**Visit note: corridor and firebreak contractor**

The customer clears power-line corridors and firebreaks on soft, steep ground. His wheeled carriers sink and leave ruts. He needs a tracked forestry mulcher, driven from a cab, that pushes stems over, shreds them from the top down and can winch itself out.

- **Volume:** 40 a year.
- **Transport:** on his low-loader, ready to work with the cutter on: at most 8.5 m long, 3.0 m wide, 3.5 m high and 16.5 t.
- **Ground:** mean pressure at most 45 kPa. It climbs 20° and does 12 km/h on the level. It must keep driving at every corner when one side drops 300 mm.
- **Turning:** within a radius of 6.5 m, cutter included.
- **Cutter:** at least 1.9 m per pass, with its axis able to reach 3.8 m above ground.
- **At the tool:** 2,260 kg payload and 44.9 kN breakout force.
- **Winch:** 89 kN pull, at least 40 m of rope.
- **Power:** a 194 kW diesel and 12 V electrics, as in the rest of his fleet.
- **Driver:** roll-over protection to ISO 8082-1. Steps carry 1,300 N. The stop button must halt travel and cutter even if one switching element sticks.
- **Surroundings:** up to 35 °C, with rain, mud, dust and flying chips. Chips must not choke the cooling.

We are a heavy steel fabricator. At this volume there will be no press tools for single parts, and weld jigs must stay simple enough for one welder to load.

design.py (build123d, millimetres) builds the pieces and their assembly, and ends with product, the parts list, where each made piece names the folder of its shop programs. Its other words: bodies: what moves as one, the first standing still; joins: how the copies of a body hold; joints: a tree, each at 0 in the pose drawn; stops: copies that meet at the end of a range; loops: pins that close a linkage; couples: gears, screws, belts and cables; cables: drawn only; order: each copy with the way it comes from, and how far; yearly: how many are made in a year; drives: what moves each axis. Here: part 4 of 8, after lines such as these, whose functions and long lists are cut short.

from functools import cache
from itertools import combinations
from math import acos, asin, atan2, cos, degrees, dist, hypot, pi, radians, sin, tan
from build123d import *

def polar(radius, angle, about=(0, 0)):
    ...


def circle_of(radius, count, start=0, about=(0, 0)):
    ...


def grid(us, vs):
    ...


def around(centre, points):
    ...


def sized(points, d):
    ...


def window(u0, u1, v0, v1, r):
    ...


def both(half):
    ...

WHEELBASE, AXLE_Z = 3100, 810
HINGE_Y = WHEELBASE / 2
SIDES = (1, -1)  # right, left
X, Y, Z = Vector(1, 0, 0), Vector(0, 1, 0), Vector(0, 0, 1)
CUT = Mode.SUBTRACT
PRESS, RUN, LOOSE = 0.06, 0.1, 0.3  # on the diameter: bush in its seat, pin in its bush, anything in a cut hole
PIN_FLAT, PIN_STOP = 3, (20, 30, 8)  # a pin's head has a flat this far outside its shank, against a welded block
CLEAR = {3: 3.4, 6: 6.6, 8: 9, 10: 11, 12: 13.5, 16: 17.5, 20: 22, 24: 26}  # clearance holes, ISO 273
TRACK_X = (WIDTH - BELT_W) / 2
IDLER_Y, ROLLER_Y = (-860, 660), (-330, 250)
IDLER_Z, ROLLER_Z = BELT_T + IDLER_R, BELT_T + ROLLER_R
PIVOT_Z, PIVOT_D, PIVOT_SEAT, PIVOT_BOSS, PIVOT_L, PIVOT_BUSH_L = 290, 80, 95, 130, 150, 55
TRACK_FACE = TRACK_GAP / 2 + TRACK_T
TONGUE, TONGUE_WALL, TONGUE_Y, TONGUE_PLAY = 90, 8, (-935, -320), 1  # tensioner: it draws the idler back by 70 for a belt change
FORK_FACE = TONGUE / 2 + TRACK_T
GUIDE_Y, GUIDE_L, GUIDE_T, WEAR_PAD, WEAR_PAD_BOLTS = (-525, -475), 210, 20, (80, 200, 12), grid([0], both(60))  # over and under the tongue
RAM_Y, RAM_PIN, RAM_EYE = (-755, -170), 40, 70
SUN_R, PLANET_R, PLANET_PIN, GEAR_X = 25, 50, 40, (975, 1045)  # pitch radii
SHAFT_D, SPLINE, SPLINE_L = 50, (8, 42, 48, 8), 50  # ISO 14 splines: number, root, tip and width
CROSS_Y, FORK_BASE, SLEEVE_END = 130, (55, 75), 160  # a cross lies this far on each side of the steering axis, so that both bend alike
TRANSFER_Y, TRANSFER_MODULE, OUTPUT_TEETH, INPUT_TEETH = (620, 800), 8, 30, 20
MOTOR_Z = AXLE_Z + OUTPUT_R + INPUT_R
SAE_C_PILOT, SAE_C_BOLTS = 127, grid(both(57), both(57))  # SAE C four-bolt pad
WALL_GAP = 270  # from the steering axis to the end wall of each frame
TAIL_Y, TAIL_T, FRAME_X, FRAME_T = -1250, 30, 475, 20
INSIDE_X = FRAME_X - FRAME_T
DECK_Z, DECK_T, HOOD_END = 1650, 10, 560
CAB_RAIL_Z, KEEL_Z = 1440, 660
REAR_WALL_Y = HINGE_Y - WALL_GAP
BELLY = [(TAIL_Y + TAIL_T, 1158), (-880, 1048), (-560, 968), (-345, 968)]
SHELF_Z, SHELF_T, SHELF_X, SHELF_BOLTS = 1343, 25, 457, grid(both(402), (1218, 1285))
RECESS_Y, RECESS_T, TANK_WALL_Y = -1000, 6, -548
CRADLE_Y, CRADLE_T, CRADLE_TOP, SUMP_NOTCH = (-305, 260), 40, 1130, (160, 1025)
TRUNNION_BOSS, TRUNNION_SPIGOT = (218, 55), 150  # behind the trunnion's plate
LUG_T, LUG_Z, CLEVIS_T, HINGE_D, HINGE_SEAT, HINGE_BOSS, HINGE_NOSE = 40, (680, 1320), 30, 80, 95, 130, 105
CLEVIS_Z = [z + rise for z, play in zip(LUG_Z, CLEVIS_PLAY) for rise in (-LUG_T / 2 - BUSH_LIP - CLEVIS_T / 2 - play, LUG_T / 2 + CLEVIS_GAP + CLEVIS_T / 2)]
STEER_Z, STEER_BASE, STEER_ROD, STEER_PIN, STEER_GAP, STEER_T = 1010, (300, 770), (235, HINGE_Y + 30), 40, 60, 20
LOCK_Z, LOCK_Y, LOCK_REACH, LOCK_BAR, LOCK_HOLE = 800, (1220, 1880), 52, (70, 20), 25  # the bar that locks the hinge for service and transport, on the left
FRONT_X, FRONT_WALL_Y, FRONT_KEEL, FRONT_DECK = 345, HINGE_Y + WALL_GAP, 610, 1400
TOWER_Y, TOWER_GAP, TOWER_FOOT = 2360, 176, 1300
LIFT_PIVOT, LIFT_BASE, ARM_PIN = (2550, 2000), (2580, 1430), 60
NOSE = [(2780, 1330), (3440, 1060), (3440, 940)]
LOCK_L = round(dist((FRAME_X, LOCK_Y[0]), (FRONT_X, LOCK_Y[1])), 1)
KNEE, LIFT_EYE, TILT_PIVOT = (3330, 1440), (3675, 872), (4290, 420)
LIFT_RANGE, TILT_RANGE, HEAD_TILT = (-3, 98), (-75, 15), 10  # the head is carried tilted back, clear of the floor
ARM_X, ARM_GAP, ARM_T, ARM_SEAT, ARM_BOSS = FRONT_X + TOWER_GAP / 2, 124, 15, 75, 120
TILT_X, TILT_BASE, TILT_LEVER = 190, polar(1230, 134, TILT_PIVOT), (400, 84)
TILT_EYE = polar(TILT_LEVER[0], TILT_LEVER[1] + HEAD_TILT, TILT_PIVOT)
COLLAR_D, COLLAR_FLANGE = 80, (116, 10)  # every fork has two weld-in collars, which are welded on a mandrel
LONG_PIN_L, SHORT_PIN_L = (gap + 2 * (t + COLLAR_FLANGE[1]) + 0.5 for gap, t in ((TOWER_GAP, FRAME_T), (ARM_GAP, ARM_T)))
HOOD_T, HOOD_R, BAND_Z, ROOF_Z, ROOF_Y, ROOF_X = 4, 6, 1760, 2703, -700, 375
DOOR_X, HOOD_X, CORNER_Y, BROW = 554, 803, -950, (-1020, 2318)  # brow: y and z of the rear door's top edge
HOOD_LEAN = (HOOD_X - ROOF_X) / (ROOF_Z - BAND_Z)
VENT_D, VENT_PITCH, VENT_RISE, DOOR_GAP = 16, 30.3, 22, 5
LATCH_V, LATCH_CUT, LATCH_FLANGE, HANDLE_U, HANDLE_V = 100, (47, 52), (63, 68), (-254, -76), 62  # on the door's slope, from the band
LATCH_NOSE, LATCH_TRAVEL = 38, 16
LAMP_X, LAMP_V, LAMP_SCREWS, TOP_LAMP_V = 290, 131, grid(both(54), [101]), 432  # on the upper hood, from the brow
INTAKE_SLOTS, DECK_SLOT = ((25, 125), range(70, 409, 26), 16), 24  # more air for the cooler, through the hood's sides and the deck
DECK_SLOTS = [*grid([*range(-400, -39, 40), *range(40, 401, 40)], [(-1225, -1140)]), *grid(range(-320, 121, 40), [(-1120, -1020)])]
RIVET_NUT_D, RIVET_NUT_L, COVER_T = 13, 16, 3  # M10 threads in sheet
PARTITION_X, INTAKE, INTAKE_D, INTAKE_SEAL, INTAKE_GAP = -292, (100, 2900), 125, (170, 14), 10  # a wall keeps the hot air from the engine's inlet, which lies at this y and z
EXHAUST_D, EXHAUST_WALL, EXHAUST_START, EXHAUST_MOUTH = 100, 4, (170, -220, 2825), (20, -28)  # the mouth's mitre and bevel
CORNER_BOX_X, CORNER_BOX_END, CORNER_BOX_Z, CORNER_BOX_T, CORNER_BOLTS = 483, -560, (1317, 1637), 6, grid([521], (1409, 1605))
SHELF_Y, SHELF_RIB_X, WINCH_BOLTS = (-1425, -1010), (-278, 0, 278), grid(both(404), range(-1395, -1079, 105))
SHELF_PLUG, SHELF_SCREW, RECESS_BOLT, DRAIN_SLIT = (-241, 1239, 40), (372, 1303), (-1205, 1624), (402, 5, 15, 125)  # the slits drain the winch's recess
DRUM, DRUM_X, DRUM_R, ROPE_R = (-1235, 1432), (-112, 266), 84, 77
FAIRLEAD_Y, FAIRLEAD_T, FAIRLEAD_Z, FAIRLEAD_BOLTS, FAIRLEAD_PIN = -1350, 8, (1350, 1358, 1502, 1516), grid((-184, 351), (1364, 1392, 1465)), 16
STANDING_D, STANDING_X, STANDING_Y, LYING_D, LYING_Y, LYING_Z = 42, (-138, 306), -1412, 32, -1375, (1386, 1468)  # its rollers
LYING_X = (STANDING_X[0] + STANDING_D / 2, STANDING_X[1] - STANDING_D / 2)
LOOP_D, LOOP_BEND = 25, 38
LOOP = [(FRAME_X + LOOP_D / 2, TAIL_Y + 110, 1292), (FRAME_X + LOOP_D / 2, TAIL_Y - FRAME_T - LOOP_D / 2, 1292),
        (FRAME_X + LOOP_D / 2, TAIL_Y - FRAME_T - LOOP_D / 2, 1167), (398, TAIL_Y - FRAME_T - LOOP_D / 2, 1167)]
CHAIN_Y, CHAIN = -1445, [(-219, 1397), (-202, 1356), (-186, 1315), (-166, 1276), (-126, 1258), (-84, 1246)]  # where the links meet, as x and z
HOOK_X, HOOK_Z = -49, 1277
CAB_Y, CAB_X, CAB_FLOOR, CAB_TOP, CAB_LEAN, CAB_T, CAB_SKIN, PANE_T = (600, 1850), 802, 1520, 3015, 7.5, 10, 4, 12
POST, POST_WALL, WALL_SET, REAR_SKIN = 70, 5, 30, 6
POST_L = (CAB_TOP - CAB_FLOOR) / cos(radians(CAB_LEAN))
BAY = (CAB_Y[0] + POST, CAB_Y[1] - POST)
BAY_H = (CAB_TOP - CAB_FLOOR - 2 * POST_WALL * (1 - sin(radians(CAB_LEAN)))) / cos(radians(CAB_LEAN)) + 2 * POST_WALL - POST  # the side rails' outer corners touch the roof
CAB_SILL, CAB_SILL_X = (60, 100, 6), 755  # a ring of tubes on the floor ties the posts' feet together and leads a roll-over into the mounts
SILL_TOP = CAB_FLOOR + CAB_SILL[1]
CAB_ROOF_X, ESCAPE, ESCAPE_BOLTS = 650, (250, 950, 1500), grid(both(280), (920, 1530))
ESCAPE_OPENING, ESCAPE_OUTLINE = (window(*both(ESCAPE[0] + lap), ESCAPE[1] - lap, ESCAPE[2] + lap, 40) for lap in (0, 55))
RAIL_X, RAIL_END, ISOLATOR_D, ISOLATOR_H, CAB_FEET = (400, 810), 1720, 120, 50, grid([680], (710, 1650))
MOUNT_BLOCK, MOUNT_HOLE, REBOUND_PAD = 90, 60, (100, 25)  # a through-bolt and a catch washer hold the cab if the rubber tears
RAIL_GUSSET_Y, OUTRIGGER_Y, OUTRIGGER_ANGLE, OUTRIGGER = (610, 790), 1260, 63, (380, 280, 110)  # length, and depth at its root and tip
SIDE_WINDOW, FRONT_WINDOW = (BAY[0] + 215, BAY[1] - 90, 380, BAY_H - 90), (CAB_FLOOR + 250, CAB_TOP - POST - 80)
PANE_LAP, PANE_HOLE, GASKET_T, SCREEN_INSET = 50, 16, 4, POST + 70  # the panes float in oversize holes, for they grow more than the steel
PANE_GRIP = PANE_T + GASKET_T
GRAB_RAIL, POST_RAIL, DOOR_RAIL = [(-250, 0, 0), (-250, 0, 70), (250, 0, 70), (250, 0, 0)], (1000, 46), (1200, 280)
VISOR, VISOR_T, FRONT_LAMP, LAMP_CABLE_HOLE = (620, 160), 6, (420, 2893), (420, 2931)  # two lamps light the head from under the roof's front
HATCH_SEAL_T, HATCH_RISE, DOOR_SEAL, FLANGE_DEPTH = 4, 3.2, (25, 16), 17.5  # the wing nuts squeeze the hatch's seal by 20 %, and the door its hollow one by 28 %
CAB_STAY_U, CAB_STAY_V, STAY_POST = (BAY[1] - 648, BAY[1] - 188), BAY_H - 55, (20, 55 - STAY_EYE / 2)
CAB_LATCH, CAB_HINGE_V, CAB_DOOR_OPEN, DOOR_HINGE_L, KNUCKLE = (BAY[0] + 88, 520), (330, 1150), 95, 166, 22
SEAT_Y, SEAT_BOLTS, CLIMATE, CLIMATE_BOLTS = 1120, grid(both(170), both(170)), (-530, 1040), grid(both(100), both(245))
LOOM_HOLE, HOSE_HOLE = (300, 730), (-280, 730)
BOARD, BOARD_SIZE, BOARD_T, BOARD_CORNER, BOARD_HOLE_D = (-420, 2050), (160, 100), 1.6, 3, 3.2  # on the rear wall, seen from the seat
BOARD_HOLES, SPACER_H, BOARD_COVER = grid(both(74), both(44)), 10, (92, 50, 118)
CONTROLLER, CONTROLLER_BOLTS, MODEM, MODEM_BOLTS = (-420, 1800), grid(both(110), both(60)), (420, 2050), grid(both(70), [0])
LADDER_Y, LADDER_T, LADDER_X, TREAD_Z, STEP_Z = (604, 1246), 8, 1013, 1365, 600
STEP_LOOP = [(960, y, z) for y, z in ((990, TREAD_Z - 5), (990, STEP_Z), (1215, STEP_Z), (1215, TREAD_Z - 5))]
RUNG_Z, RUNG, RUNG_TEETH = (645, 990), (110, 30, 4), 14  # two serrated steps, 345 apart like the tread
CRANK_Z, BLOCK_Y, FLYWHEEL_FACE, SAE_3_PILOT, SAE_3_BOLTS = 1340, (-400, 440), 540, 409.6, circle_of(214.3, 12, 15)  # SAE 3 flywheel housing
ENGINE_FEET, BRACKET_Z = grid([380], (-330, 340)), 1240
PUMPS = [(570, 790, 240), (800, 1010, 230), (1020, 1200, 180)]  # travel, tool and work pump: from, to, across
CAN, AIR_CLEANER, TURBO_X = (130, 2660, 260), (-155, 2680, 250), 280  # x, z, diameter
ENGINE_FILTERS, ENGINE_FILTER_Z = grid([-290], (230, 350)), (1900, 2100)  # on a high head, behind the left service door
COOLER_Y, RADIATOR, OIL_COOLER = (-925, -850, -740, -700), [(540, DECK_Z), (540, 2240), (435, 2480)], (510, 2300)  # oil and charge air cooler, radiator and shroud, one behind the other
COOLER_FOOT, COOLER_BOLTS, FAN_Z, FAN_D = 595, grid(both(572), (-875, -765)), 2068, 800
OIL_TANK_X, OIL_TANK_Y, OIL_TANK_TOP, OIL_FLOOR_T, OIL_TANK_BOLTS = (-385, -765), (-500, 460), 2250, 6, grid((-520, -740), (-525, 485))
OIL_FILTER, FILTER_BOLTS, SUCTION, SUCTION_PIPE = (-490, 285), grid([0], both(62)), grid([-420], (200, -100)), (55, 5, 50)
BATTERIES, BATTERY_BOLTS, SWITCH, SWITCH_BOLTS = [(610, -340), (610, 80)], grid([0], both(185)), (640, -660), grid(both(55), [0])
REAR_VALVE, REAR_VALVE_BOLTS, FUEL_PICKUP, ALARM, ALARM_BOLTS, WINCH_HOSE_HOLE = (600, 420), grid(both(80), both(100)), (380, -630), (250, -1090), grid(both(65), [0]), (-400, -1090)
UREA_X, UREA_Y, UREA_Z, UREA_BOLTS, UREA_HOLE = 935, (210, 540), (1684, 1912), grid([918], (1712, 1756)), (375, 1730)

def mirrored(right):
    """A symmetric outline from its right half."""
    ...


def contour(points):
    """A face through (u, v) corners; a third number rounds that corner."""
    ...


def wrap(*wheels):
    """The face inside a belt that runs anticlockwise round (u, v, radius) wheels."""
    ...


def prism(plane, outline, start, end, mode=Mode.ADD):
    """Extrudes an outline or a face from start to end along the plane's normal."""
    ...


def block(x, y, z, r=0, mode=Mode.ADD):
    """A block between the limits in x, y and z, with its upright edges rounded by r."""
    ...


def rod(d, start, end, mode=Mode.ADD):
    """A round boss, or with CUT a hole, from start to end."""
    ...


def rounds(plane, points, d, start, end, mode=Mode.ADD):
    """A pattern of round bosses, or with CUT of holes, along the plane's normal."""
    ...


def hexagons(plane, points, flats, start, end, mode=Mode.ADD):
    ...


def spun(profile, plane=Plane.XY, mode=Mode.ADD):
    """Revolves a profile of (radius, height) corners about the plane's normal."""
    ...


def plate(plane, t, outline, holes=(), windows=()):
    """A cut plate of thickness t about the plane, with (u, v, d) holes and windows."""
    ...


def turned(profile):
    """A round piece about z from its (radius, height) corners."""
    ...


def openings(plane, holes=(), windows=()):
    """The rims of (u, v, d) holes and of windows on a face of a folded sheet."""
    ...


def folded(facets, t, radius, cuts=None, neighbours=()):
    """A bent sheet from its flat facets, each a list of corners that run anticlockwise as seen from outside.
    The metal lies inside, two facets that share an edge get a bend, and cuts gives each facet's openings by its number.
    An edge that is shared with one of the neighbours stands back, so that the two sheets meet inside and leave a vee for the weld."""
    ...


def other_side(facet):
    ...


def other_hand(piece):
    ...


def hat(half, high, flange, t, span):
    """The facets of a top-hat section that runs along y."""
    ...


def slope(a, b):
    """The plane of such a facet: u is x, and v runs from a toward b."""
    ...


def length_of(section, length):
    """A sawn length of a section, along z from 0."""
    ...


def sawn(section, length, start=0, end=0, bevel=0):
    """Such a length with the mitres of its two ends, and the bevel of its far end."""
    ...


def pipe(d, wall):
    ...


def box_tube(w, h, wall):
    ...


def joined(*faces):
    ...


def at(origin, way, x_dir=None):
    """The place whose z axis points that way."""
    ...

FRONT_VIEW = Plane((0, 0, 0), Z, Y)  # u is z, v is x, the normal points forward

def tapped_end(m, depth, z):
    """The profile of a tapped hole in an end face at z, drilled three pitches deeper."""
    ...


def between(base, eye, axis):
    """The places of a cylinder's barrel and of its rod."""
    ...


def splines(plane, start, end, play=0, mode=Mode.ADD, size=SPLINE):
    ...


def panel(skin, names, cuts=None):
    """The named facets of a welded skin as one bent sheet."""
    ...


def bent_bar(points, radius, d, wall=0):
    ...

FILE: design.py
def make_rear_deck():
    return plate(Plane.XY, DECK_T, window(*both(INSIDE_X), TAIL_Y, TANK_WALL_Y + 20, 0), [(*FUEL_PICKUP, 60), (*WINCH_HOSE_HOLE, 60), *sized(around(ALARM, ALARM_BOLTS), 10)],
                 [window(x - DECK_SLOT / 2, x + DECK_SLOT / 2, *span, 11) for x, span in DECK_SLOTS])


def corner_plan(inset=0):
    slant = inset * tan(atan2(CORNER_Y - TAIL_Y, HOOD_X - DOOR_X) / 2), inset * tan(atan2(HOOD_X - DOOR_X, CORNER_Y - TAIL_Y) / 2)
    return [(CORNER_BOX_X, TAIL_Y + inset), (DOOR_X - slant[0], TAIL_Y + inset), (HOOD_X - inset, CORNER_Y + slant[1]), (HOOD_X - inset, CORNER_BOX_END - inset), (CORNER_BOX_X, CORNER_BOX_END - inset)]


@cache
def make_right_corner_box():
    (low, high), plan = CORNER_BOX_Z, corner_plan()
    return folded([[(*a, low), (*b, low), (*b, high), (*a, high)] for a, b in zip(plan, plan[1:])], CORNER_BOX_T, 10, {0: openings(Plane.XZ.offset(-TAIL_Y), sized(CORNER_BOLTS, CLEAR[16]))})


def make_left_corner_box():
    return other_hand(make_right_corner_box())


def make_corner_box_floor():
    first, *corners, last = corner_plan(CORNER_BOX_T)
    return plate(Plane.XY, CORNER_BOX_T, [first, *[(*p, 14) for p in corners], last])


def make_corner_box_lug():
    return plate(Plane.XZ, FRAME_T, [(FRAME_X, 1350), (545, 1375, 10), (545, 1632, 10), (FRAME_X, 1632)], sized(CORNER_BOLTS, 16))


def make_shelf_back():
    return plate(Plane.XZ, FRAME_T, window(*both(SHELF_X), BELLY[0][1] + 2, SHELF_Z - SHELF_T, 0), [*sized(SHELF_BOLTS, CLEAR[24]), SHELF_PLUG, (*SHELF_SCREW, 8)])


def make_shelf_plug():
    r = SHELF_PLUG[2] / 2
    return turned([(0, 4), (r + 3, 4, 2), (r + 3, 0), (r, 0), (r, -12), (r - 1, -14), (r - 3, -14), (r - 3, 1), (0, 1)])


def make_shelf_plate():
    return plate(Plane.XY, SHELF_T, window(*both(INSIDE_X - 3), *SHELF_Y, 12), sized(WINCH_BOLTS, 16))


def make_shelf_rib():
    face, top = TAIL_Y - FRAME_T, SHELF_Z - SHELF_T
    return plate(Plane.YZ, 15, [(face, top), (SHELF_Y[0] + 15, top), (SHELF_Y[0] + 15, top - 20), (face - 20, 1181), (face, 1181)])


@cache
def make_right_loop_handle():
    return bent_bar(LOOP, LOOP_BEND, LOOP_D)


def make_left_loop_handle():
    return other_hand(make_right_loop_handle())

def make_winch_body():
    """Base, drum supports and tie bar, with the brake, motor, brake valve and free-spool knob on the left and the planetary gear on the right."""
    (y, z), (left, right), base = DRUM, DRUM_X, SHELF_Z + 6
    axis, knob = Plane((0, y, z), Y, X), (-343, y - 45)
    with BuildPart() as valve:
        block((-388, -238), (y - 125, y + 20), (base, 1414), 14)
        fillet(valve.faces().sort_by(Axis.Z)[-1].edges(), 7)
    with BuildPart() as part:
        block(both(425), (SHELF_Y[0] + 12, SHELF_Y[1] - 45), (SHELF_Z, base), 10)
        block((left - 9, right + 9), (y - 50, y + 50), (SHELF_Z, base), mode=CUT)
        support = joined(wrap((y, z, DRUM_R - 4), (y + 95, base + 20, 20), (y + 95, z + 30, 20)), contour(window(FAIRLEAD_Y, y + 60, base, z + 50, 0)))
        for x in ((left - 85, left - 9), (right + 9, right + 98)):
            prism(Plane.YZ, support, *x)
        rounds(Plane.YZ, [(y + 95, z + 30)], 20, left - 10, right + 10)
        spun([(0, right + 60), (DRUM_R - 8, right + 60), (DRUM_R - 8, right + 112, 14), (0, right + 112)], axis)
        spun([(0, -312), (52, -312, 22), (52, -282), (64, -282, 4), (64, -264), (DRUM_R - 2, -264, 12), (DRUM_R - 2, -238), (DRUM_R - 8, -238), (DRUM_R - 8, left - 60), (0, left - 60)], axis)
        spun([(0, -296), (40, -296, 16), (40, -250), (46, -250), (46, left - 60, 10), (0, left - 60)], Plane((0, y, z + 58), Y, X))
        add(valve.part)
        spun([(0, 1400), (20, 1400), (20, 1468, 6), (8, 1468), (8, 1502), (27, 1502, 9), (27, 1526, 11), (0, 1526)], Plane((*knob, 0)))
        rod(60.1, (left - 60, y, z), (right + 60, y, z), CUT)
        rounds(Plane.XY, WINCH_BOLTS, CLEAR[16], SHELF_Z, base, CUT)
        rounds(FRONT_VIEW, [p[::-1] for p in FAIRLEAD_BOLTS], 12, FAIRLEAD_Y, FAIRLEAD_Y + 25, CUT)
    return part.part


def make_winch_drum():
    """The drum with 46 m of 12 mm rope wound on it."""
    (left, right), root = DRUM_X, ROPE_R - 5
    turns = round((right - left) / 12)
    coils = [corner for k in range(turns) for x in [left + (right - left) * k / turns] for corner in ((root, x), (ROPE_R, x + 4), (ROPE_R, x + 8))]
    return turned([(0, left - 59), (30, left - 59), (30, left - 8.9), (DRUM_R, left - 8.9), (DRUM_R, left), *coils, (root, right), (DRUM_R, right), (DRUM_R, right + 8.9), (30, right + 8.9),
                   (30, right + 59), (0, right + 59)])


def make_fairlead():
    """The frame with the pins of its four rollers, and a post for the hook's chain."""
    face, (foot, floor, ceiling, top), (left, right), pins = FAIRLEAD_Y - FAIRLEAD_T, FAIRLEAD_Z, LYING_X, grid(STANDING_X, [STANDING_Y])
    with BuildPart() as part:
        block((-236, 380), (face, FAIRLEAD_Y), (foot, top))
        block(LYING_X, (face, FAIRLEAD_Y), (LYING_Z[0] + 9, LYING_Z[1] - 7), mode=CUT)
        block((-221, 380), (face - 40, face), (ceiling, top), 6)
        block((left - 45, right + 45), (face - 40, face), (foot, floor), 6)
        for x in STANDING_X:
            for levels in ((foot, floor), (ceiling, top)):
                block([x + d for d in both(STANDING_D / 2)], (STANDING_Y - STANDING_D / 2, face), levels, STANDING_D / 2 - 1)
        for cheek in ((left - 10, left), (right, right + 10)):
            block(cheek, (LYING_Y - 13, face), (floor, ceiling))
        rounds(Plane.XY, pins, FAIRLEAD_PIN, floor, ceiling)
        rounds(Plane.YZ, grid([LYING_Y], LYING_Z), FAIRLEAD_PIN, left, right)
        rod(26, (CHAIN[0][0], face, CHAIN[0][1]), (CHAIN[0][0], CHAIN_Y + 5, CHAIN[0][1]))
        rod(10, (CHAIN[0][0], CHAIN_Y + 5, CHAIN[0][1]), (CHAIN[0][0], CHAIN_Y + 30, CHAIN[0][1]), CUT)
        rounds(FRONT_VIEW, [p[::-1] for p in FAIRLEAD_BOLTS], CLEAR[12], face, FAIRLEAD_Y, CUT)
        rounds(Plane.XY, pins, 8, top - 12, top, CUT)
    return part.part


def fairlead_roller(d, start, end):
    """A hardened tube along z that runs between two faces."""
    return turned(window((FAIRLEAD_PIN + RUN) / 2, d / 2, start + LOOSE, end - LOOSE, 1.5))


def make_grease_nipple():
    with BuildPart() as part:
        spun([(0, -7), (4, -7), (4, 0), (6, 0), (6, 6), (2.5, 8), (2.5, 12), (3.5, 14), (2, 17), (0, 17)])
    return part.part


def make_hook_chain():
    # Five links and a ring, drawn with square wire
    with BuildPart() as part:
        for k, (a, b) in enumerate(zip(CHAIN, CHAIN[1:])):
            start, end = (Vector(x, CHAIN_Y, z) for x, z in (a, b))
            start -= (end - start).normalized() * (0 if k else 7)
            with BuildSketch(Plane((start + end) / 2, end - start, Y if k % 2 == 0 else Y.cross(end - start))):
                SlotOverall((end - start).length + 18, 32)
                SlotOverall((end - start).length - 1, 13, mode=CUT)
            extrude(amount=5, both=True)
        prism(Plane.XZ.shift_origin((HOOK_X - 10.8, 0, HOOK_Z - 40)), pipe(66, 9), -CHAIN_Y - 4, -CHAIN_Y + 4)
    return part.part


def make_hook():
    bowl = Vector(HOOK_X, CHAIN_Y, HOOK_Z)
    with BuildPart() as part:
        add(bent_bar([bowl + Vector(0, y, z) for y, z in ((-40, 100), (-40, -40), (42, -40), (42, 12))], 40, 26))
        spun(window(12, 30, -14, 14, 6), Plane(bowl - Y * 40 + Z * 116, z_dir=X))
    return part.part


# ======== Cab ========
def cab_half(z, inset=0):
    return CAB_X - (z - CAB_FLOOR) * tan(radians(CAB_LEAN)) - inset / cos(radians(CAB_LEAN))


def over_sill(depth):
    """How far up the posts a sheet begins that stands on the sill at this depth from the cab's side."""
    return (CAB_SILL[1] + depth * sin(radians(CAB_LEAN))) / cos(radians(CAB_LEAN))


def cab_tube(length, start=0, end=0, section=(POST, POST, POST_WALL)):
    return sawn(box_tube(*section), length, start, end)


HEADER_L, CROSS_SILL_L = (2 * cab_half(z, POST) for z in (CAB_TOP - POST / 2, CAB_FLOOR + CAB_SILL[1] / 2))


def make_cab_post():
    return cab_tube(POST_L, -CAB_LEAN, -CAB_LEAN)


def make_cab_header():
    return cab_tube(HEADER_L, CAB_LEAN, -CAB_LEAN)


def make_cab_side_rail():
    return cab_tube(BAY[1] - BAY[0])


def make_cab_side_sill():
    return cab_tube(BAY[1] - BAY[0], section=CAB_SILL)


def make_cab_cross_sill():
    wide, high, wall = CAB_SILL
    return cab_tube(CROSS_SILL_L, CAB_LEAN, -CAB_LEAN, (high, wide, wall))


def make_mount_block():
    return plate(Plane.XY.offset(FRAME_T / 2), FRAME_T, window(*both(MOUNT_BLOCK / 2), *both(MOUNT_BLOCK / 2), 8), [(0, 0, CLEAR[24])])


def make_cab_floor():
    holes = [*sized([(s * x, y) for s in SIDES for x, y in CAB_FEET], CLEAR[24]), *sized(around((0, SEAT_Y), SEAT_BOLTS) + around(CLIMATE, CLIMATE_BOLTS), 10), *sized([LOOM_HOLE, HOSE_HOLE], 90)]
    return plate(Plane.XY, CAB_T, window(*both(CAB_X + 3), CAB_Y[0] - 3, CAB_Y[1] + 3, 10), holes)


def make_cab_roof():
    return plate(Plane.XY, CAB_T, window(*both(CAB_ROOF_X), CAB_Y[0] - 5, CAB_Y[1] + 80, 40), sized(ESCAPE_BOLTS, CLEAR[10]), [ESCAPE_OPENING])


def make_visor():
    (half, high), (x, z) = VISOR, FRONT_LAMP
    return plate(Plane.XZ, VISOR_T, mirrored([(half, CAB_TOP), (half, CAB_TOP - high - 15, 20)]), sized([p for s in SIDES for p in around((s * x, z), LAMP_SCREWS)], CLEAR[8]),
                 [window(s * x - 80, s * x + 80, z - 30, z + 28, 8) for s in SIDES])


def make_grab_rail():
    return bent_bar(GRAB_RAIL, LOOP_BEND, LOOP_D)


def make_escape_hatch():
    """Square holes keep its bolts from turning, so that it opens from inside without a tool."""
    return plate(Plane.XY, 6, ESCAPE_OUTLINE, windows=[around(p, [corner[:2] for corner in window(*both(5.3), *both(5.3), 0)]) for p in ESCAPE_BOLTS])


def make_hatch_seal():
    return plate(Plane.XY.offset(HATCH_SEAL_T / 2), HATCH_SEAL_T, ESCAPE_OUTLINE, sized(ESCAPE_BOLTS, CLEAR[10]), [ESCAPE_OPENING])


def make_escape_hatch_bolt():
    """DIN 603."""
    with BuildPart() as part:
        spun([(0, -35), (5, -35), (5, 0), (12, 0), (12, 1), (7, 5, 10), (0, 5)])
        block(both(5.1), both(5.1), (-4, 0))
    return part.part


def make_wing_nut():
    """DIN 315."""
    with BuildPart() as part:
        spun([(0, 0), (10, 0), (8, 12), (0, 12)])
        for s in SIDES:
            prism(Plane.XZ, [(s * 7, 2), (s * 25, 10, 7), (s * 25, 25, 6), (s * 12, 25, 4), (s * 7, 12)], *both(2))
        rod(10, (0, 0, 0), (0, 0, 12), CUT)
    return part.part


def door_ring(gap):
    """The outline of a strip round the door's opening, with one gap from the striker up."""
    low, high, sill = CAB_LATCH[1] - 10, CAB_LATCH[1] - 10 + gap, over_sill(FLANGE_DEPTH + CAB_SKIN)
    way = lambda d: [(BAY[0] + d, low), (BAY[0] + d, sill + d), (BAY[1] - d, sill + d), (BAY[1] - d, BAY_H - d), (BAY[0] + d, BAY_H - d), (BAY[0] + d, high)]
    return [*way(0), *way(DOOR_SEAL[0])[::-1]]


def make_door_flange():
    return plate(Plane.XY.offset(CAB_SKIN / 2), CAB_SKIN, door_ring(135))


def make_door_seal():
    # A hollow bulb that 30 N a metre press shut, 75 N at the latch; it is drawn square and solid
    return plate(Plane.XY.offset(DOOR_SEAL[1] / 2), DOOR_SEAL[1], door_ring(20))


def make_stay_post():
    d, length = STAY_POST
    with BuildPart() as part:
        prism(Plane.XY, pipe(d, 0), 0, length)
        spun([(0, 0), *tapped_end(6, 14, 0)], Plane((0, 0, length), X, -Z), CUT)
    return part.part


def cab_section(low, high, inset, r=0):
    return mirrored([(cab_half(low, inset), low, r), (cab_half(high, inset), high, r)])


def make_cab_rear_wall():
    fixings = [*sized(around(BOARD, BOARD_HOLES), 3), *sized(around(BOARD, grid(both(BOARD_COVER[2] - 12), [0])) + around(CONTROLLER, CONTROLLER_BOLTS) + around(MODEM, MODEM_BOLTS), 6)]
    return plate(Plane.XY, REAR_SKIN, cab_section(SILL_TOP, CAB_TOP - POST, POST), fixings)


def bolts_round(outline, counts):
    """Evenly spaced along each side of a four-cornered outline."""
    corners = [Vector(p[:2]) for p in outline]
    return [tuple(a + (b - a) * k / n)[:2] for a, b, n in zip(corners, corners[1:] + corners[:1], counts) for k in range(n)]


def screen_outline(lap, r=0):
    return cab_section(FRONT_WINDOW[0] - lap, FRONT_WINDOW[1] + lap, SCREEN_INSET - lap, r)


def pane_outline(lap, r=0):
    return window(*[edge + grow for edge, grow in zip(SIDE_WINDOW, both(lap) * 2)], r)


SCREEN_BOLTS, PANE_BOLTS = bolts_round(screen_outline(PANE_LAP / 2), (3, 4, 3, 4)), bolts_round(pane_outline(PANE_LAP / 2), (3, 3, 3, 3))


def make_cab_front_wall():
    return plate(Plane.XY, CAB_SKIN, cab_section(SILL_TOP, CAB_TOP - POST, POST), [*sized(SCREEN_BOLTS, RIVET_NUT_D), (-LAMP_CABLE_HOLE[0], LAMP_CABLE_HOLE[1], 14)], [screen_outline(0, 60)])


def make_windscreen():
    return plate(Plane.XY, PANE_T, screen_outline(PANE_LAP, 25), sized(SCREEN_BOLTS, PANE_HOLE))


def make_windscreen_gasket():
    return plate(Plane.XY, GASKET_T, screen_outline(PANE_LAP, 25), sized(SCREEN_BOLTS, CLEAR[10]), [screen_outline(0, 60)])


def make_cab_side_wall():
    return plate(Plane.XY, CAB_SKIN, window(*BAY, over_sill(PANE_GRIP + CAB_SKIN), BAY_H, 0), sized(PANE_BOLTS, RIVET_NUT_D), [pane_outline(0, 60)])


def make_side_pane():
    return plate(Plane.XY, PANE_T, pane_outline(PANE_LAP, 25), sized(PANE_BOLTS, PANE_HOLE))


def make_side_gasket():
    return plate(Plane.XY, GASKET_T, pane_outline(PANE_LAP, 25), sized(PANE_BOLTS, CLEAR[10]), [pane_outline(0, 60)])


def make_cab_door():
    latch = window(CAB_LATCH[0] - LATCH_CUT[1], CAB_LATCH[0] + LATCH_CUT[1], CAB_LATCH[1] - LATCH_CUT[0], CAB_LATCH[1] + LATCH_CUT[0], 6)
    return plate(Plane.XY, 6, window(BAY[0] + DOOR_GAP, BAY[1] - DOOR_GAP, over_sill(6) + DOOR_GAP, BAY_H - DOOR_GAP, 15), sized(PANE_BOLTS, RIVET_NUT_D), [pane_outline(0, 60), latch])


def make_cab_striker():
    """On the rear post: the door shuts against it, and the latch's bolt drops in behind it. u is the depth from the cab's side."""
    nose = CAB_LATCH[0] - LATCH_NOSE
    return plate(Plane.XY, 20, [(-10, BAY[0]), (-6, BAY[0] + 4), (-6, nose - 17), (-10, nose - 17), (-10, nose - 4), (-14, nose), (-21.8, nose), (-21.8, nose - 20), (-55, nose - 30), (-55, BAY[0])])


def make_door_stop():
    """On the front post, about the hinges' axis: the open door leans on its tip."""
    face = -KNUCKLE / 2 - 1
    tip = polar(hypot(face, 60), degrees(atan2(60, face)) - CAB_DOOR_OPEN)
    return plate(Plane.XY, 15, [(face, -15), (face, -58), (tip[0] + 10, -25, 15), tip, (tip[0] - 20, -15)])


def make_door_switch():
    with BuildPart() as part:
        block(both(30), both(10), (0, 14), 3)
    return part.part


def make_cab_rail():
    x = CAB_FEET[1][0]
    return plate(Plane.XY, FRAME_T, [(RAIL_X[0], CAB_Y[0]), (RAIL_X[1], CAB_Y[0]), (RAIL_X[1], LADDER_Y[1] + 20, 15), (x + 75, RAIL_END, 60), (x - 70, RAIL_END, 60), (RAIL_X[0], REAR_WALL_Y, 40)],
                 sized(CAB_FEET, MOUNT_HOLE))


def make_rail_gusset():
    """Its edge clears the track when the axle rolls."""
    return plate(Plane.XZ, FRAME_T, [(FRAME_X, 900), (585, 1140), (640, 1330, 60), (760, 1400), (760, CAB_RAIL_Z), (FRAME_X, CAB_RAIL_Z)])


def make_outrigger():
    """Hangs under z = 0 and runs along x, from the frame's side to the cab's front mount."""
    length, root, tip = OUTRIGGER
    return plate(Plane.XZ, FRAME_T, [(0, 0), (0, -root), (60, -root, 40), (length, -tip, 30), (length, 0)])


def make_cab_mount():
    """Stands on the rail; its collar and sleeve reach through it."""
    r, high, bore, collar = ISOLATOR_D / 2, ISOLATOR_H, 12.5, MOUNT_HOLE / 2 - 0.5
    return turned([(bore, high), (r, high), (r, high - 5), (r - 8, high / 2, 30), (r, 5), (r, 0), (collar, 0), (collar, 1 - FRAME_T), (collar - 1, -FRAME_T), (bore, -FRAME_T)])


def make_rebound_pad():
    r, high = REBOUND_PAD[0] / 2, REBOUND_PAD[1]
    return turned([(12.5, 0), (r - 3, 0), (r - 3, high - 10), (r, high - 10), (r, high), (12.5, high)])


def make_isolator():
    r, high = ISOLATOR_D / 2, ISOLATOR_H
    return turned([(0, 22), (8, 22), (8, 0), (r, 0), (r, 5), (r - 8, high / 2, 30), (r, high - 5), (r, high), (8, high), (8, high - 22), (0, high - 22)])


def make_seat():
    with BuildPart() as part:
        block(both(195), both(195), (0, 8), 20)
        block(both(140), both(150), (8, 330), 40)
        prism(Plane.YZ, [(-230, 300, 20), (260, 320, 30), (270, 450, 45), (-160, 420, 30), (-270, 1010, 40), (-360, 1000, 40)], *both(245))
        prism(Plane.YZ, [(-345, 990), (-300, 990), (-295, 1220, 30), (-375, 1220, 30)], *both(130))
        for s in SIDES:
            block((s * 245, s * 300), (-200, -100), (350, 540))
            prism(Plane.YZ, [(-220, 520, 15), (340, 520, 15), (340, 580, 10), (150, 580, 10), (130, 630, 15), (-220, 630, 15)], s * 260, s * 380)
        rounds(Plane.XY, SEAT_BOLTS, CLEAR[10], 0, 8, CUT)
    return part.part


def make_joystick():
    return turned([(0, 0), (42, 0), (40, 12), (16, 55), (14, 75), (23, 110, 30), (27, 175, 18), (0, 175)])


def make_touch_screen():
    with BuildPart() as part:
        add(bent_bar([(0, 0, 0), (0, 0, 60), (0, 160, 190)], 40, 24))
        prism(Plane((0, 140, 230), X, (0, -1, 0.3)), window(*both(125), *both(85), 14), -35, 0)
    return part.part


def make_stop_button():
    return turned([(0, 0), (15, 0), (15, 14), (11, 14), (11, 22), (20, 22), (20, 33, 6), (0, 35)])


def boxed_unit(size, base, bolts, m, t, r):
    """A housing on its mounting flange, which lies on z = 0."""
    block(both(base[0] / 2), both(base[1] / 2), (0, t), 6)
    block(both(size[0] / 2), both(size[1] / 2), (t, size[2]), r)
    rounds(Plane.XY, bolts, CLEAR[m], 0, t, CUT)


def make_climate_unit():
    with BuildPart() as part:
        boxed_unit((250, 440, 330), (250, 530), CLIMATE_BOLTS, 10, 8, 30)
        rounds(Plane.XY, grid([0], (-130, 0, 130)), 80, 330, 350)
        rounds(Plane.XY, grid([0], (-130, 0, 130)), 70, 320, 350, CUT)
    return part.part


def make_controller():
    with BuildPart() as part:
        boxed_unit((195, 150, 42), (245, 150), CONTROLLER_BOLTS, 6, 6, 10)
        for x in range(-80, 81, 20):
            block((x - 2, x + 2), both(65), (42, 50))
        for x in (-60, 0, 60):
            block((x - 24, x + 24), (-100, -75), (10, 38), 4)
        block(both(24), (75, 100), (10, 38), 4)
    return part.part


def make_modem():
    with BuildPart() as part:
        boxed_unit((115, 90, 35), (160, 90), MODEM_BOLTS, 6, 6, 10)
        block(both(16), (-65, -45), (10, 30), 3)
    return part.part


def make_relay_board():
    return plate(Plane.XY.offset(BOARD_T / 2), BOARD_T, window(*both(BOARD_SIZE[0] / 2), *both(BOARD_SIZE[1] / 2), BOARD_CORNER), sized(BOARD_HOLES, BOARD_HOLE_D))


def make_board_spacer():
    with BuildPart() as part:
        hexagons(Plane.XY, [(0, 0)], 5.5, 0, SPACER_H)
        rod(3, (0, 0, -6), (0, 0, 0))
        rod(3, (0, 0, SPACER_H - 7), (0, 0, SPACER_H), CUT)
    return part.part


def make_board_cover():
    holes = sized(grid(both(BOARD_COVER[2] - 12), [0]), CLEAR[6])
    return folded(hat(*BOARD_COVER, 2, both(BOARD_SIZE[1] / 2 + 25)), 2, 2, {0: openings(Plane.XY.offset(2), holes[:1]), 4: openings(Plane.XY.offset(2), holes[1:])})


def make_grommet():
    return turned([(38, 4, 2), (52, 4, 2), (52, 0), (45, 0), (45, -CAB_T), (48, -CAB_T), (45, -CAB_T - 5), (38, -CAB_T - 5, 2)])


def make_ladder_guard():
    foot = TREAD_Z - 74
    return plate(Plane.XZ, LADDER_T, [(RAIL_X[1], foot, 15), (LADDER_X, foot, 15), (LADDER_X, TREAD_Z + 5, 4), (988, TREAD_Z + 5), (988, 1596, 15), (933, DECK_Z, 15), (RAIL_X[1], DECK_Z, 15)],
                 sized(grid((865, 910, 955), range(1400, 1581, 30)), 18))


def make_ladder_hanger():
    foot, top = TREAD_Z - 74, CAB_RAIL_Z + FRAME_T
    return plate(Plane.XZ, LADDER_T, [(RAIL_X[1], foot, 15), (LADDER_X, foot, 15), (LADDER_X, TREAD_Z + 5, 4), (RAIL_X[1] + 50, top, 15), (RAIL_X[1], top)])


def make_ladder_tread():
    span = (LADDER_Y[0] + LADDER_T / 2, LADDER_Y[1] - LADDER_T / 2)
    edges = [(RAIL_X[1] + 15, TREAD_Z - 50), (RAIL_X[1] + 15, TREAD_Z), (LADDER_X - 5, TREAD_Z), (LADDER_X - 5, TREAD_Z - 50)]
    facets = [[(x0, span[0], z0), (x1, span[0], z1), (x1, span[1], z1), (x0, span[1], z0)] for (x0, z0), (x1, z1) in zip(edges, edges[1:])]
    return folded(facets, 5, 6, {1: openings(Plane.XY.offset(TREAD_Z), sized(grid((865, 915), range(650, 1201, 50)), 28))})


def make_step_loop():
    return bent_bar(STEP_LOOP, LOOP_BEND, LOOP_D)


def make_rung():
    """A trough on z = 0 with serrated edges, threaded onto the loop's legs."""
    (wide, high, t), legs = RUNG, [p[1] - (STEP_LOOP[0][1] + STEP_LOOP[-1][1]) / 2 for p in STEP_LOOP[::3]]
    x, y = wide / 2, legs[1] + 30
    edge = [(x, y - y * k / RUNG_TEETH, high - 8 * (1 - k % 2)) for k in range(2 * RUNG_TEETH + 1)]
    side = [(x, -y, 0), (x, y, 0), *edge]
    return folded([[(-x, -y, 0), (-x, y, 0), (x, y, 0), (x, -y, 0)], side, other_side(side)], t, t,
                  {0: openings(Plane.XY, [*sized(grid([0], legs), LOOP_D + LOOSE), *sized(grid([0], (-55, 0, 55)), 36)])})


# ======== Engine bay ========
def along_y(d, x, z, span, mode=Mode.ADD):
    rod(d, (x, span[0], z), (x, span[1], z), mode)


def make_engine():
    """Six cylinders in line, with flywheel housing, feet, turbocharger, alternator, starter, filters and control unit."""
    rear, front = BLOCK_Y
    foot = BRACKET_Z + ISOLATOR_H
    with BuildPart() as part:
        prism(Plane.XZ, mirrored([(130, 1050, 30), (175, 1230), (190, 1230), (190, 1420, 40), (135, 1500, 40), (135, 1700), (150, 1700), (150, 1820), (115, 1820), (105, 1905, 30)]), -front, -rear)
        prism(Plane.XZ, wrap((0, CRANK_Z, 150), (60, 1580, 110)), -rear, 40 - rear)
        along_y(450, 0, CRANK_Z, (front, FLYWHEEL_FACE))
        for s in SIDES:
            for x, y in ENGINE_FEET:
                block((s * 180, s * (x + 55)), (y - 55, y + 55), (foot, foot + FRAME_T), 15)
                prism(Plane.XZ, [(s * 180, foot), (s * (x - 40), foot), (s * (x - 40), foot + FRAME_T), (s * 180, foot + 120)], -y - 10, 10 - y)
                rod(CLEAR[16], (s * x, y, foot), (s * x, y, foot + FRAME_T), CUT)
        along_y(70, 195, 1760, (rear + 60, front - 60))
        rounds(Plane.YZ, grid(range(-310, 351, 132), [1760]), 50, 140, 195)
        for d, span in ((170, (-130, -60)), (70, (-60, 0)), (150, (0, 80))):
            along_y(d, TURBO_X, 1700, span)
        along_y(160, 230, 1530, (rear - 30, rear + 170))
        along_y(115, 235, 1390, (front - 300, front - 170))
        block((-215, -130), (-230, 100), (1520, 1690), 15)
        block((-230, -140), (rear + 40, front - 40), (1730, 1810), 30)
        block((-230, -200), (250, 330), (1790, ENGINE_FILTER_Z[1] + 30))
        block((-335, -200), (185, 395), (ENGINE_FILTER_Z[1], ENGINE_FILTER_Z[1] + 30), 20)
        rounds(Plane.XY, ENGINE_FILTERS, 105, *ENGINE_FILTER_Z)
        along_y(80.1, 0, CRANK_Z, (rear - 40, front + 15), CUT)
        along_y(390, 0, CRANK_Z, (front + 15, FLYWHEEL_FACE), CUT)
        along_y(SAE_3_PILOT + 0.1, 0, CRANK_Z, (FLYWHEEL_FACE - 8, FLYWHEEL_FACE), CUT)
        rounds(FRONT_VIEW, around((CRANK_Z, 0), SAE_3_BOLTS), 10, FLYWHEEL_FACE - 25, FLYWHEEL_FACE, CUT)
    return part.part


def make_crankshaft():
    # With its damper pulley, and the flywheel with the pumps' splined coupling; the throws are left out
    rear, front = BLOCK_Y
    with BuildPart() as part:
        spun([(0, rear - 90), (90, rear - 90), (90, rear - 65), (115, rear - 65), (115, rear - 40.1), (40, rear - 40.1), (40, front + 15.1), (185, front + 15.1), (185, front + 60), (60, front + 60),
              (60, front + 90), (0, front + 90)])
        splines(Plane.XY, front + 90 - SPLINE_L, front + 90, 0.05, CUT)
    return part.part


def make_exhaust_can():
    """Catalysts and particulate filter on two legs, with the pipe from the turbocharger and the outlet's socket."""
    (x, z, d), mouth = CAN, Vector(EXHAUST_START)
    with BuildPart() as part:
        along_y(d, x, z, (-460, 260))
        fillet(part.edges().filter_by(GeomType.CIRCLE), 30)
        rounds(Plane.XY, grid([70], (-150, 200)), 40, 1905, z)
        add(bent_bar([(TURBO_X, 80, 1700), (TURBO_X, 215, 1700), (TURBO_X, 215, 2200), (x + 20, 150, z)], 80, 90))
        rod(120, (x - 25, mouth.Y, z), (x - 25, mouth.Y, mouth.Z + 64))
        rod(EXHAUST_D + 16, mouth - X * 60, mouth + X * 60)
        rod(EXHAUST_D + 0.2, mouth, mouth + X * 60, CUT)
        rod(10, mouth + X * 35, mouth + X * 35 + Z * 60, CUT)
    return part.part


def make_air_cleaner():
    """Two stages on two legs, with the inlet's elbow and flange, and the duct to the turbocharger."""
    (x, z, d), (y, high), face = AIR_CLEANER, INTAKE, PARTITION_X + INTAKE_GAP
    with BuildPart() as part:
        along_y(d, x, z, (-300, 200))
        fillet(part.edges().filter_by(GeomType.CIRCLE), 20)
        add(bent_bar([(x, y, z), (x, y, high), (face, y, high)], 80, INTAKE_D))
        rod(INTAKE_SEAL[0], (face, y, high), (face + 6, y, high))
        rod(INTAKE_D - 10, (face, y, high), (face + 40, y, high), CUT)
        rounds(Plane.XY, grid([-190], (-200, 100)), 36, 1810, z)
        add(bent_bar([(x, -300, z), (x, -430, z), (x, -430, 2150), (TURBO_X, -250, 2050), (TURBO_X, -250, 1700), (TURBO_X, -130, 1700)], 70, 90))
    return part.part


def make_pump_stack():
    """Three variable axial piston pumps in line on their flywheel housing cover, each with its control on top."""
    face = FLYWHEEL_FACE
    with BuildPart() as part:
        spun([(0, face - 6), (SAE_3_PILOT / 2 - 1, face - 6), (SAE_3_PILOT / 2, face - 5), (SAE_3_PILOT / 2, face), (225, face), (225, face + 15), (SAE_C_PILOT / 2 + 15, face + 25),
              (SAE_C_PILOT / 2 + 15, PUMPS[-1][0]), (0, PUMPS[-1][0])])
        rounds(Plane.XY, SAE_3_BOLTS, 22, face + 15, face + 25, CUT)
        for start, end, across in PUMPS:
            prism(Plane.XY, window(*both(across / 2 - 15), *both(across / 2), 45), start, end)
            block((0, across / 2 + 25), both(55), (start + 40, end - 50), 8)
        rod(50.1, (0, 0, face - 6), (0, 0, PUMPS[-1][1] - 30), CUT)
        for start, end, across in PUMPS:
            rod(across / 2 + 10.2, (0, 0, start + 39.9), (0, 0, end - 49.9), CUT)
        rounds(Plane.XY, SAE_3_BOLTS, CLEAR[10], face - 6, face + 15, CUT)
    return part.part


def make_pump_shaft():
    nose = BLOCK_Y[1] + 90
    with BuildPart() as part:
        splines(Plane.XY, nose - SPLINE_L + 1, nose + 1)
        rod(SHAFT_D, (0, 0, nose + 1), (0, 0, PUMPS[-1][1] - 31))
        for start, end, across in PUMPS:
            rod(across / 2 + 10, (0, 0, start + 40), (0, 0, end - 50))
    return part.part


def make_engine_bracket():
    x = ENGINE_FEET[0][0]
    return plate(Plane.XY, FRAME_T, [(INSIDE_X, -110), (INSIDE_X, 110), (x - 68, 62, 30), (x - 68, -62, 30)], [(x, 0, CLEAR[16])])


def make_cooler():
    """Oil and charge air cooler (0.52 m2) before the radiator (0.64 m2), with the fan's shroud and its motor."""
    (rear, middle, front, shroud), (half, top), ((side, _), (_, shoulder), (crown_x, crown)) = COOLER_Y, OIL_COOLER, RADIATOR
    ring = shroud + 75
    with BuildPart() as part:
        prism(Plane.XZ, mirrored(RADIATOR), -front, -middle)
        block(both(half), (rear, middle), (DECK_Z, top), 8)
        block(both(COOLER_FOOT), (rear + 25, front), (DECK_Z, DECK_Z + 8), 8)
        for levels in ((DECK_Z + 45, 2000), (2020, top - 30)):
            block(both(half - 60), (rear, rear + 10), levels, mode=CUT)
        prism(Plane.XZ, mirrored([(side - 15, DECK_Z + 5), (side - 15, shoulder - 3), (crown_x - 13, crown - 1)]), -shroud, -front)
        along_y(FAN_D + 20, 0, FAN_Z, (shroud, ring))
        along_y(FAN_D + 10, 0, FAN_Z, (front, ring), CUT)
        for angle in (45, 135):
            prism(Plane((0, 0, FAN_Z), Vector(cos(radians(angle)), 0, sin(radians(angle))), Y), window(*both(FAN_D / 2 + 9), *both(20), 0), ring - 4, ring + 6)
        along_y(120, 0, FAN_Z, (ring - 12, ring + 115))
        along_y(25.1, 0, FAN_Z, (ring - 12, ring + 75), CUT)
        rounds(Plane.XY, COOLER_BOLTS, CLEAR[10], DECK_Z, DECK_Z + 8, CUT)
    return part.part


def make_fan():
    with BuildPart() as blade:
        prism(Plane.YZ.rotated((30, 0, 0)), window(*both(75), *both(3), 2), 80, FAN_D / 2 - 6)
    with BuildPart() as part:
        spun([(0, -42), (125, -42, 8), (125, 42), (30, 47.9), (12.5, 47.9), (12.5, 134), (0, 134)])
        add([Rot(0, 0, 40 * k) * blade.part for k in range(9)])
    return part.part


def oil_tank_facets():
    """The oil tank's skin follows the hood's lean: 165 litres."""
    (inner, outer), floor, knee = OIL_TANK_X, DECK_Z + OIL_FLOOR_T, BAND_Z + 20
    section = [(outer, floor), (outer, knee), (outer + HOOD_LEAN * (OIL_TANK_TOP - knee), OIL_TANK_TOP), (inner, OIL_TANK_TOP), (inner, floor)]
    rear, front = ([(x, y, z) for x, z in section] for y in OIL_TANK_Y)
    return {"rear": rear[::-1], "front": front, **{name: [rear[k], rear[k + 1], front[k + 1], front[k]] for k, name in enumerate(("band", "slope", "top", "inner"))}}


OIL_TANK = oil_tank_facets()


def make_oil_tank_outer():
    return panel(OIL_TANK, ["band", "slope"])


def make_oil_tank_inner():
    return panel(OIL_TANK, ["top", "inner"], {0: openings(Plane.XY.offset(OIL_TANK_TOP), [(*OIL_FILTER, 90), *sized(around(OIL_FILTER, FILTER_BOLTS), RIVET_NUT_D)])})


def make_oil_tank_end():
    return panel(OIL_TANK, ["rear"])


def make_oil_tank_floor():
    return plate(Plane.XY, OIL_FLOOR_T, window(OIL_TANK_X[1] - 5, OIL_TANK_X[0] + 5, OIL_TANK_Y[0] - 48, OIL_TANK_Y[1] + 48, 12), [*sized(OIL_TANK_BOLTS, CLEAR[10]), *sized(SUCTION, 45)])


def make_suction_pipe():
    return length_of(pipe(*SUCTION_PIPE[:2]), SUCTION_PIPE[2])


def make_oil_filter():
    with BuildPart() as part:
        boxed_unit((96, 96, 70), (96, 156), FILTER_BOLTS, 10, 8, 40)
        spun([(0, 0), (44.5, 0), (44.5, -300, 15), (0, -300)])
        rod(44, (0, 0, 40), (75, 0, 40))
        rod(50, (0, 0, 70), (0, 0, 95))
    return part.part


def make_battery():
    with BuildPart() as part:
        boxed_unit((173, 330, 220), (173, 410), BATTERY_BOLTS, 10, 8, 8)
        rounds(Plane.XY, grid([0], both(120)), 18, 220, 240)
    return part.part


def make_master_switch():
    with BuildPart() as part:
        boxed_unit((80, 90, 70), (140, 90), SWITCH_BOLTS, 10, 8, 12)
        block(both(8), both(35), (70, 100), 6)
        rounds(Plane.XZ, grid(both(20), [40]), 10, -62, 0)
    return part.part


def valve_block(width, height, sections, base, bolts):
    with BuildPart() as part:
        boxed_unit((width, height, 95), base, bolts, 10, 8, 6)
        coils = [((k - (sections - 1) / 2) * width / sections, 55) for k in range(sections)]
        rounds(Plane.XZ, coils, 36, *both(height / 2 + 20))
        hexagons(Plane.XY, [(u, v) for u, _ in coils for v in both(30)], 27, 95, 110)
    return part.part


def make_fuel_pickup():
    with BuildPart() as part:
        spun([(0, -560), (8, -560), (8, -20), (29.8, -20), (29.8, 0), (40, 0), (40, 6), (32, 6), (32, 130, 6), (0, 130)])
        rounds(Plane.XZ, grid([0], (40, 65)), 16, -55, 0)
    return part.part


def make_alarm():
    with BuildPart() as part:
        boxed_unit((100, 60, 75), (160, 60), ALARM_BOLTS, 10, 8, 8)
        rod(50, (0, -30, 42), (0, -18, 42), CUT)
    return part.part


def hood_outline(gap):
    """Beside the hood, from the band up."""
    low, high = UREA_Z
    return [(HOOD_X + gap, low), (UREA_X - gap, low, 6), (UREA_X - gap, high - gap, 6), (HOOD_X + gap - HOOD_LEAN * (high - gap - BAND_Z), high - gap), (HOOD_X + gap, BAND_Z)]


def make_urea_tank_plate():
    return plate(Plane.XZ, 8, hood_outline(0), sized(UREA_BOLTS, CLEAR[10]))


def make_urea_tank():
    with BuildPart() as part:
        prism(Plane.XZ, hood_outline(4), *[-y for y in UREA_Y])
        rod(56, (840, UREA_Y[1] - 70, UREA_Z[1] - 30), (840, UREA_Y[1] - 70, UREA_Z[1] + 4))
        for end, inward in zip(UREA_Y, SIDES):
            rounds(Plane.XZ, UREA_BOLTS, 10, -end, -end - inward * 16, CUT)
    return part.part


# ======== Places ========
UNITS = [(side, way) for way in (1, -1) for side in SIDES]  # rear right, rear left, front right, front left
AXLE_Y = {1: 0, -1: WHEELBASE}

ENDWISE = [Pos(side * TRACK_X, AXLE_Y[way], 0) * Rot(0, 0, 90 - 90 * way) for side, way in UNITS]  # long end away from the steering hinge
OUTBOARD = [Pos(side * TRACK_X, AXLE_Y[way], 0) * Rot(0, 0, 90 - 90 * side) for side, way in UNITS]  # +x outboard
ON_AXLE = [unit * Pos(-TRACK_X, 0, 0) for unit in OUTBOARD]
WHEEL_SEATS = [(y, z, s) for y, z in [*grid(IDLER_Y, [IDLER_Z]), *grid(ROLLER_Y, [ROLLER_Z])] for s in SIDES]
PIVOT_BOSSES = [unit * at((0, 0, PIVOT_Z), X, -Y - Z) for unit in ENDWISE]
FORK_PINS, RAM_PINS = ([unit * at((face, y, IDLER_Z), X) for unit in ENDWISE] for face, y in zip((FORK_FACE, TRACK_FACE), RAM_Y))
SPINDLES = [unit * at((s * (FORK_FACE if y == IDLER_Y[0] else TRACK_FACE), y, z), s * X, Y) for unit in ENDWISE for y, z, s in WHEEL_SEATS]
IDLERS, ROLLERS = ([place for k, place in enumerate(SPINDLES) if k % 8 // 4 == half] for half in range(2))
GUIDES = [unit * at((0, y, IDLER_Z + s * (TONGUE / 2 + TONGUE_PLAY + WEAR_PAD[2])), s * Z, X) for unit in ENDWISE for y, s in zip(GUIDE_Y, SIDES)]

AXLES = [Pos(0, AXLE_Y[way], AXLE_Z) * Rot(0, 0, 90 - 90 * way) for way in (1, -1)]
HUBS = [at((0, AXLE_Y[way], AXLE_Z), side * X, Z) for side, way in UNITS]
PLANETS = [hub * Pos(*p) for hub in HUBS for p in circle_of(SUN_R + PLANET_R, 3)]
U_JOINT = Vector(0, HINGE_Y, AXLE_Z)
CROSSES = [U_JOINT + Y * y for y in both(CROSS_Y)]
SHAFT_BEARINGS = [at(U_JOINT - way * Y * WALL_GAP, way * Y, X) for way in (1, -1)]
TRAVEL_MOTOR = at((0, TRANSFER_Y[1], MOTOR_Z), -Y, Z)

HATCH = slope(*BELLY[:2]).location
HINGE_PINS = [at((0, HINGE_Y, CLEVIS_Z[0] - CLEVIS_T / 2), -Z, X), at((0, HINGE_Y, CLEVIS_Z[3] + CLEVIS_T / 2), Z, -X)]
STEER_LEVELS = [STEER_Z + s * (STEER_GAP + STEER_T) / 2 for s in (-1, 1)]
STEER_PINS = [at((s * x, y, STEER_LEVELS[1] + STEER_T / 2), Z, way) for (x, y), way in ((STEER_BASE, Y), (STEER_ROD, -Y)) for s in SIDES]
TRUNNION_FACE = CRADLE_Y[0] - CRADLE_T / 2 - TRUNNION_BOSS[1]
LOCK_EYES = [(-FRAME_X - LOCK_REACH, LOCK_Y[0]), (-FRAME_X - LOCK_REACH, LOCK_Y[0] - LOCK_L), (-FRONT_X - LOCK_REACH, LOCK_Y[1])]  # its pivot, stowed, locking
LOCK_HALF = LOCK_BAR[1] / 2 + 0.5 + ARM_T
ON_NOSE = slope(*NOSE[:2]).location

HEAD = Pos(0, *TILT_PIVOT) * Rot(HEAD_TILT, 0, 0)
AHEAD, UPWARD = HEAD.y_axis.direction, HEAD.z_axis.direction
ARM_PLATE_X = [s * ARM_X + d * s * (ARM_GAP + ARM_T) / 2 for s in SIDES for d in (-1, 1)]
TILT_PLATE_X = [s * TILT_X + d * s * (ARM_GAP + ARM_T) / 2 for s in SIDES for d in (-1, 1)]
ARM_BOSSES = [at((s * ARM_X, *p), X, Vector(0, *KNEE) - Vector(0, *p)) for p in (LIFT_PIVOT, TILT_PIVOT) for s in SIDES]
LONG_PINS = [at((s * (ARM_X + TOWER_GAP / 2 + FRAME_T + COLLAR_FLANGE[1]), *p), s * X, way) for p, way in ((LIFT_PIVOT, Y), (LIFT_BASE, Y), (TILT_PIVOT, -AHEAD)) for s in SIDES]
SHORT_PINS = [at((s * (x - ARM_GAP / 2 - ARM_T - COLLAR_FLANGE[1]), *p), -s * X, way) for x, p, way in ((ARM_X, LIFT_EYE, -Z), (TILT_X, TILT_BASE, Y - Z), (TILT_X, TILT_EYE, -AHEAD)) for s in SIDES]
LONG_COLLARS, SHORT_COLLARS = ([pin * place for pin in pins for place in (Pos(0, 0, -COLLAR_FLANGE[1]), at((0, 0, COLLAR_FLANGE[1] + 0.5 - length), -Z))]
                               for pins, length in ((LONG_PINS, LONG_PIN_L), (SHORT_PINS, SHORT_PIN_L)))
PIN_STOPS = [pin * Pos(-d / 2 - PIN_FLAT - 0.5, 0, 0) for pins, d in ((LONG_PINS + SHORT_PINS, ARM_PIN), (STEER_PINS, STEER_PIN)) for pin in pins]
BOSS_NIPPLES = [boss * at((-d / 2, 0, 0), -X) for bosses, d in ((PIVOT_BOSSES, PIVOT_BOSS), (ARM_BOSSES, ARM_BOSS)) for boss in bosses]
STEER_CYLINDERS = [between((s * STEER_BASE[0], STEER_BASE[1], STEER_Z), (s * STEER_ROD[0], STEER_ROD[1], STEER_Z), s * Z) for s in SIDES]
LIFT_CYLINDERS = [between((s * ARM_X, *LIFT_BASE), (s * ARM_X, *LIFT_EYE), -X) for s in SIDES]
TILT_CYLINDERS = [between((s * TILT_X, *TILT_BASE), (s * TILT_X, *TILT_EYE), X) for s in SIDES]
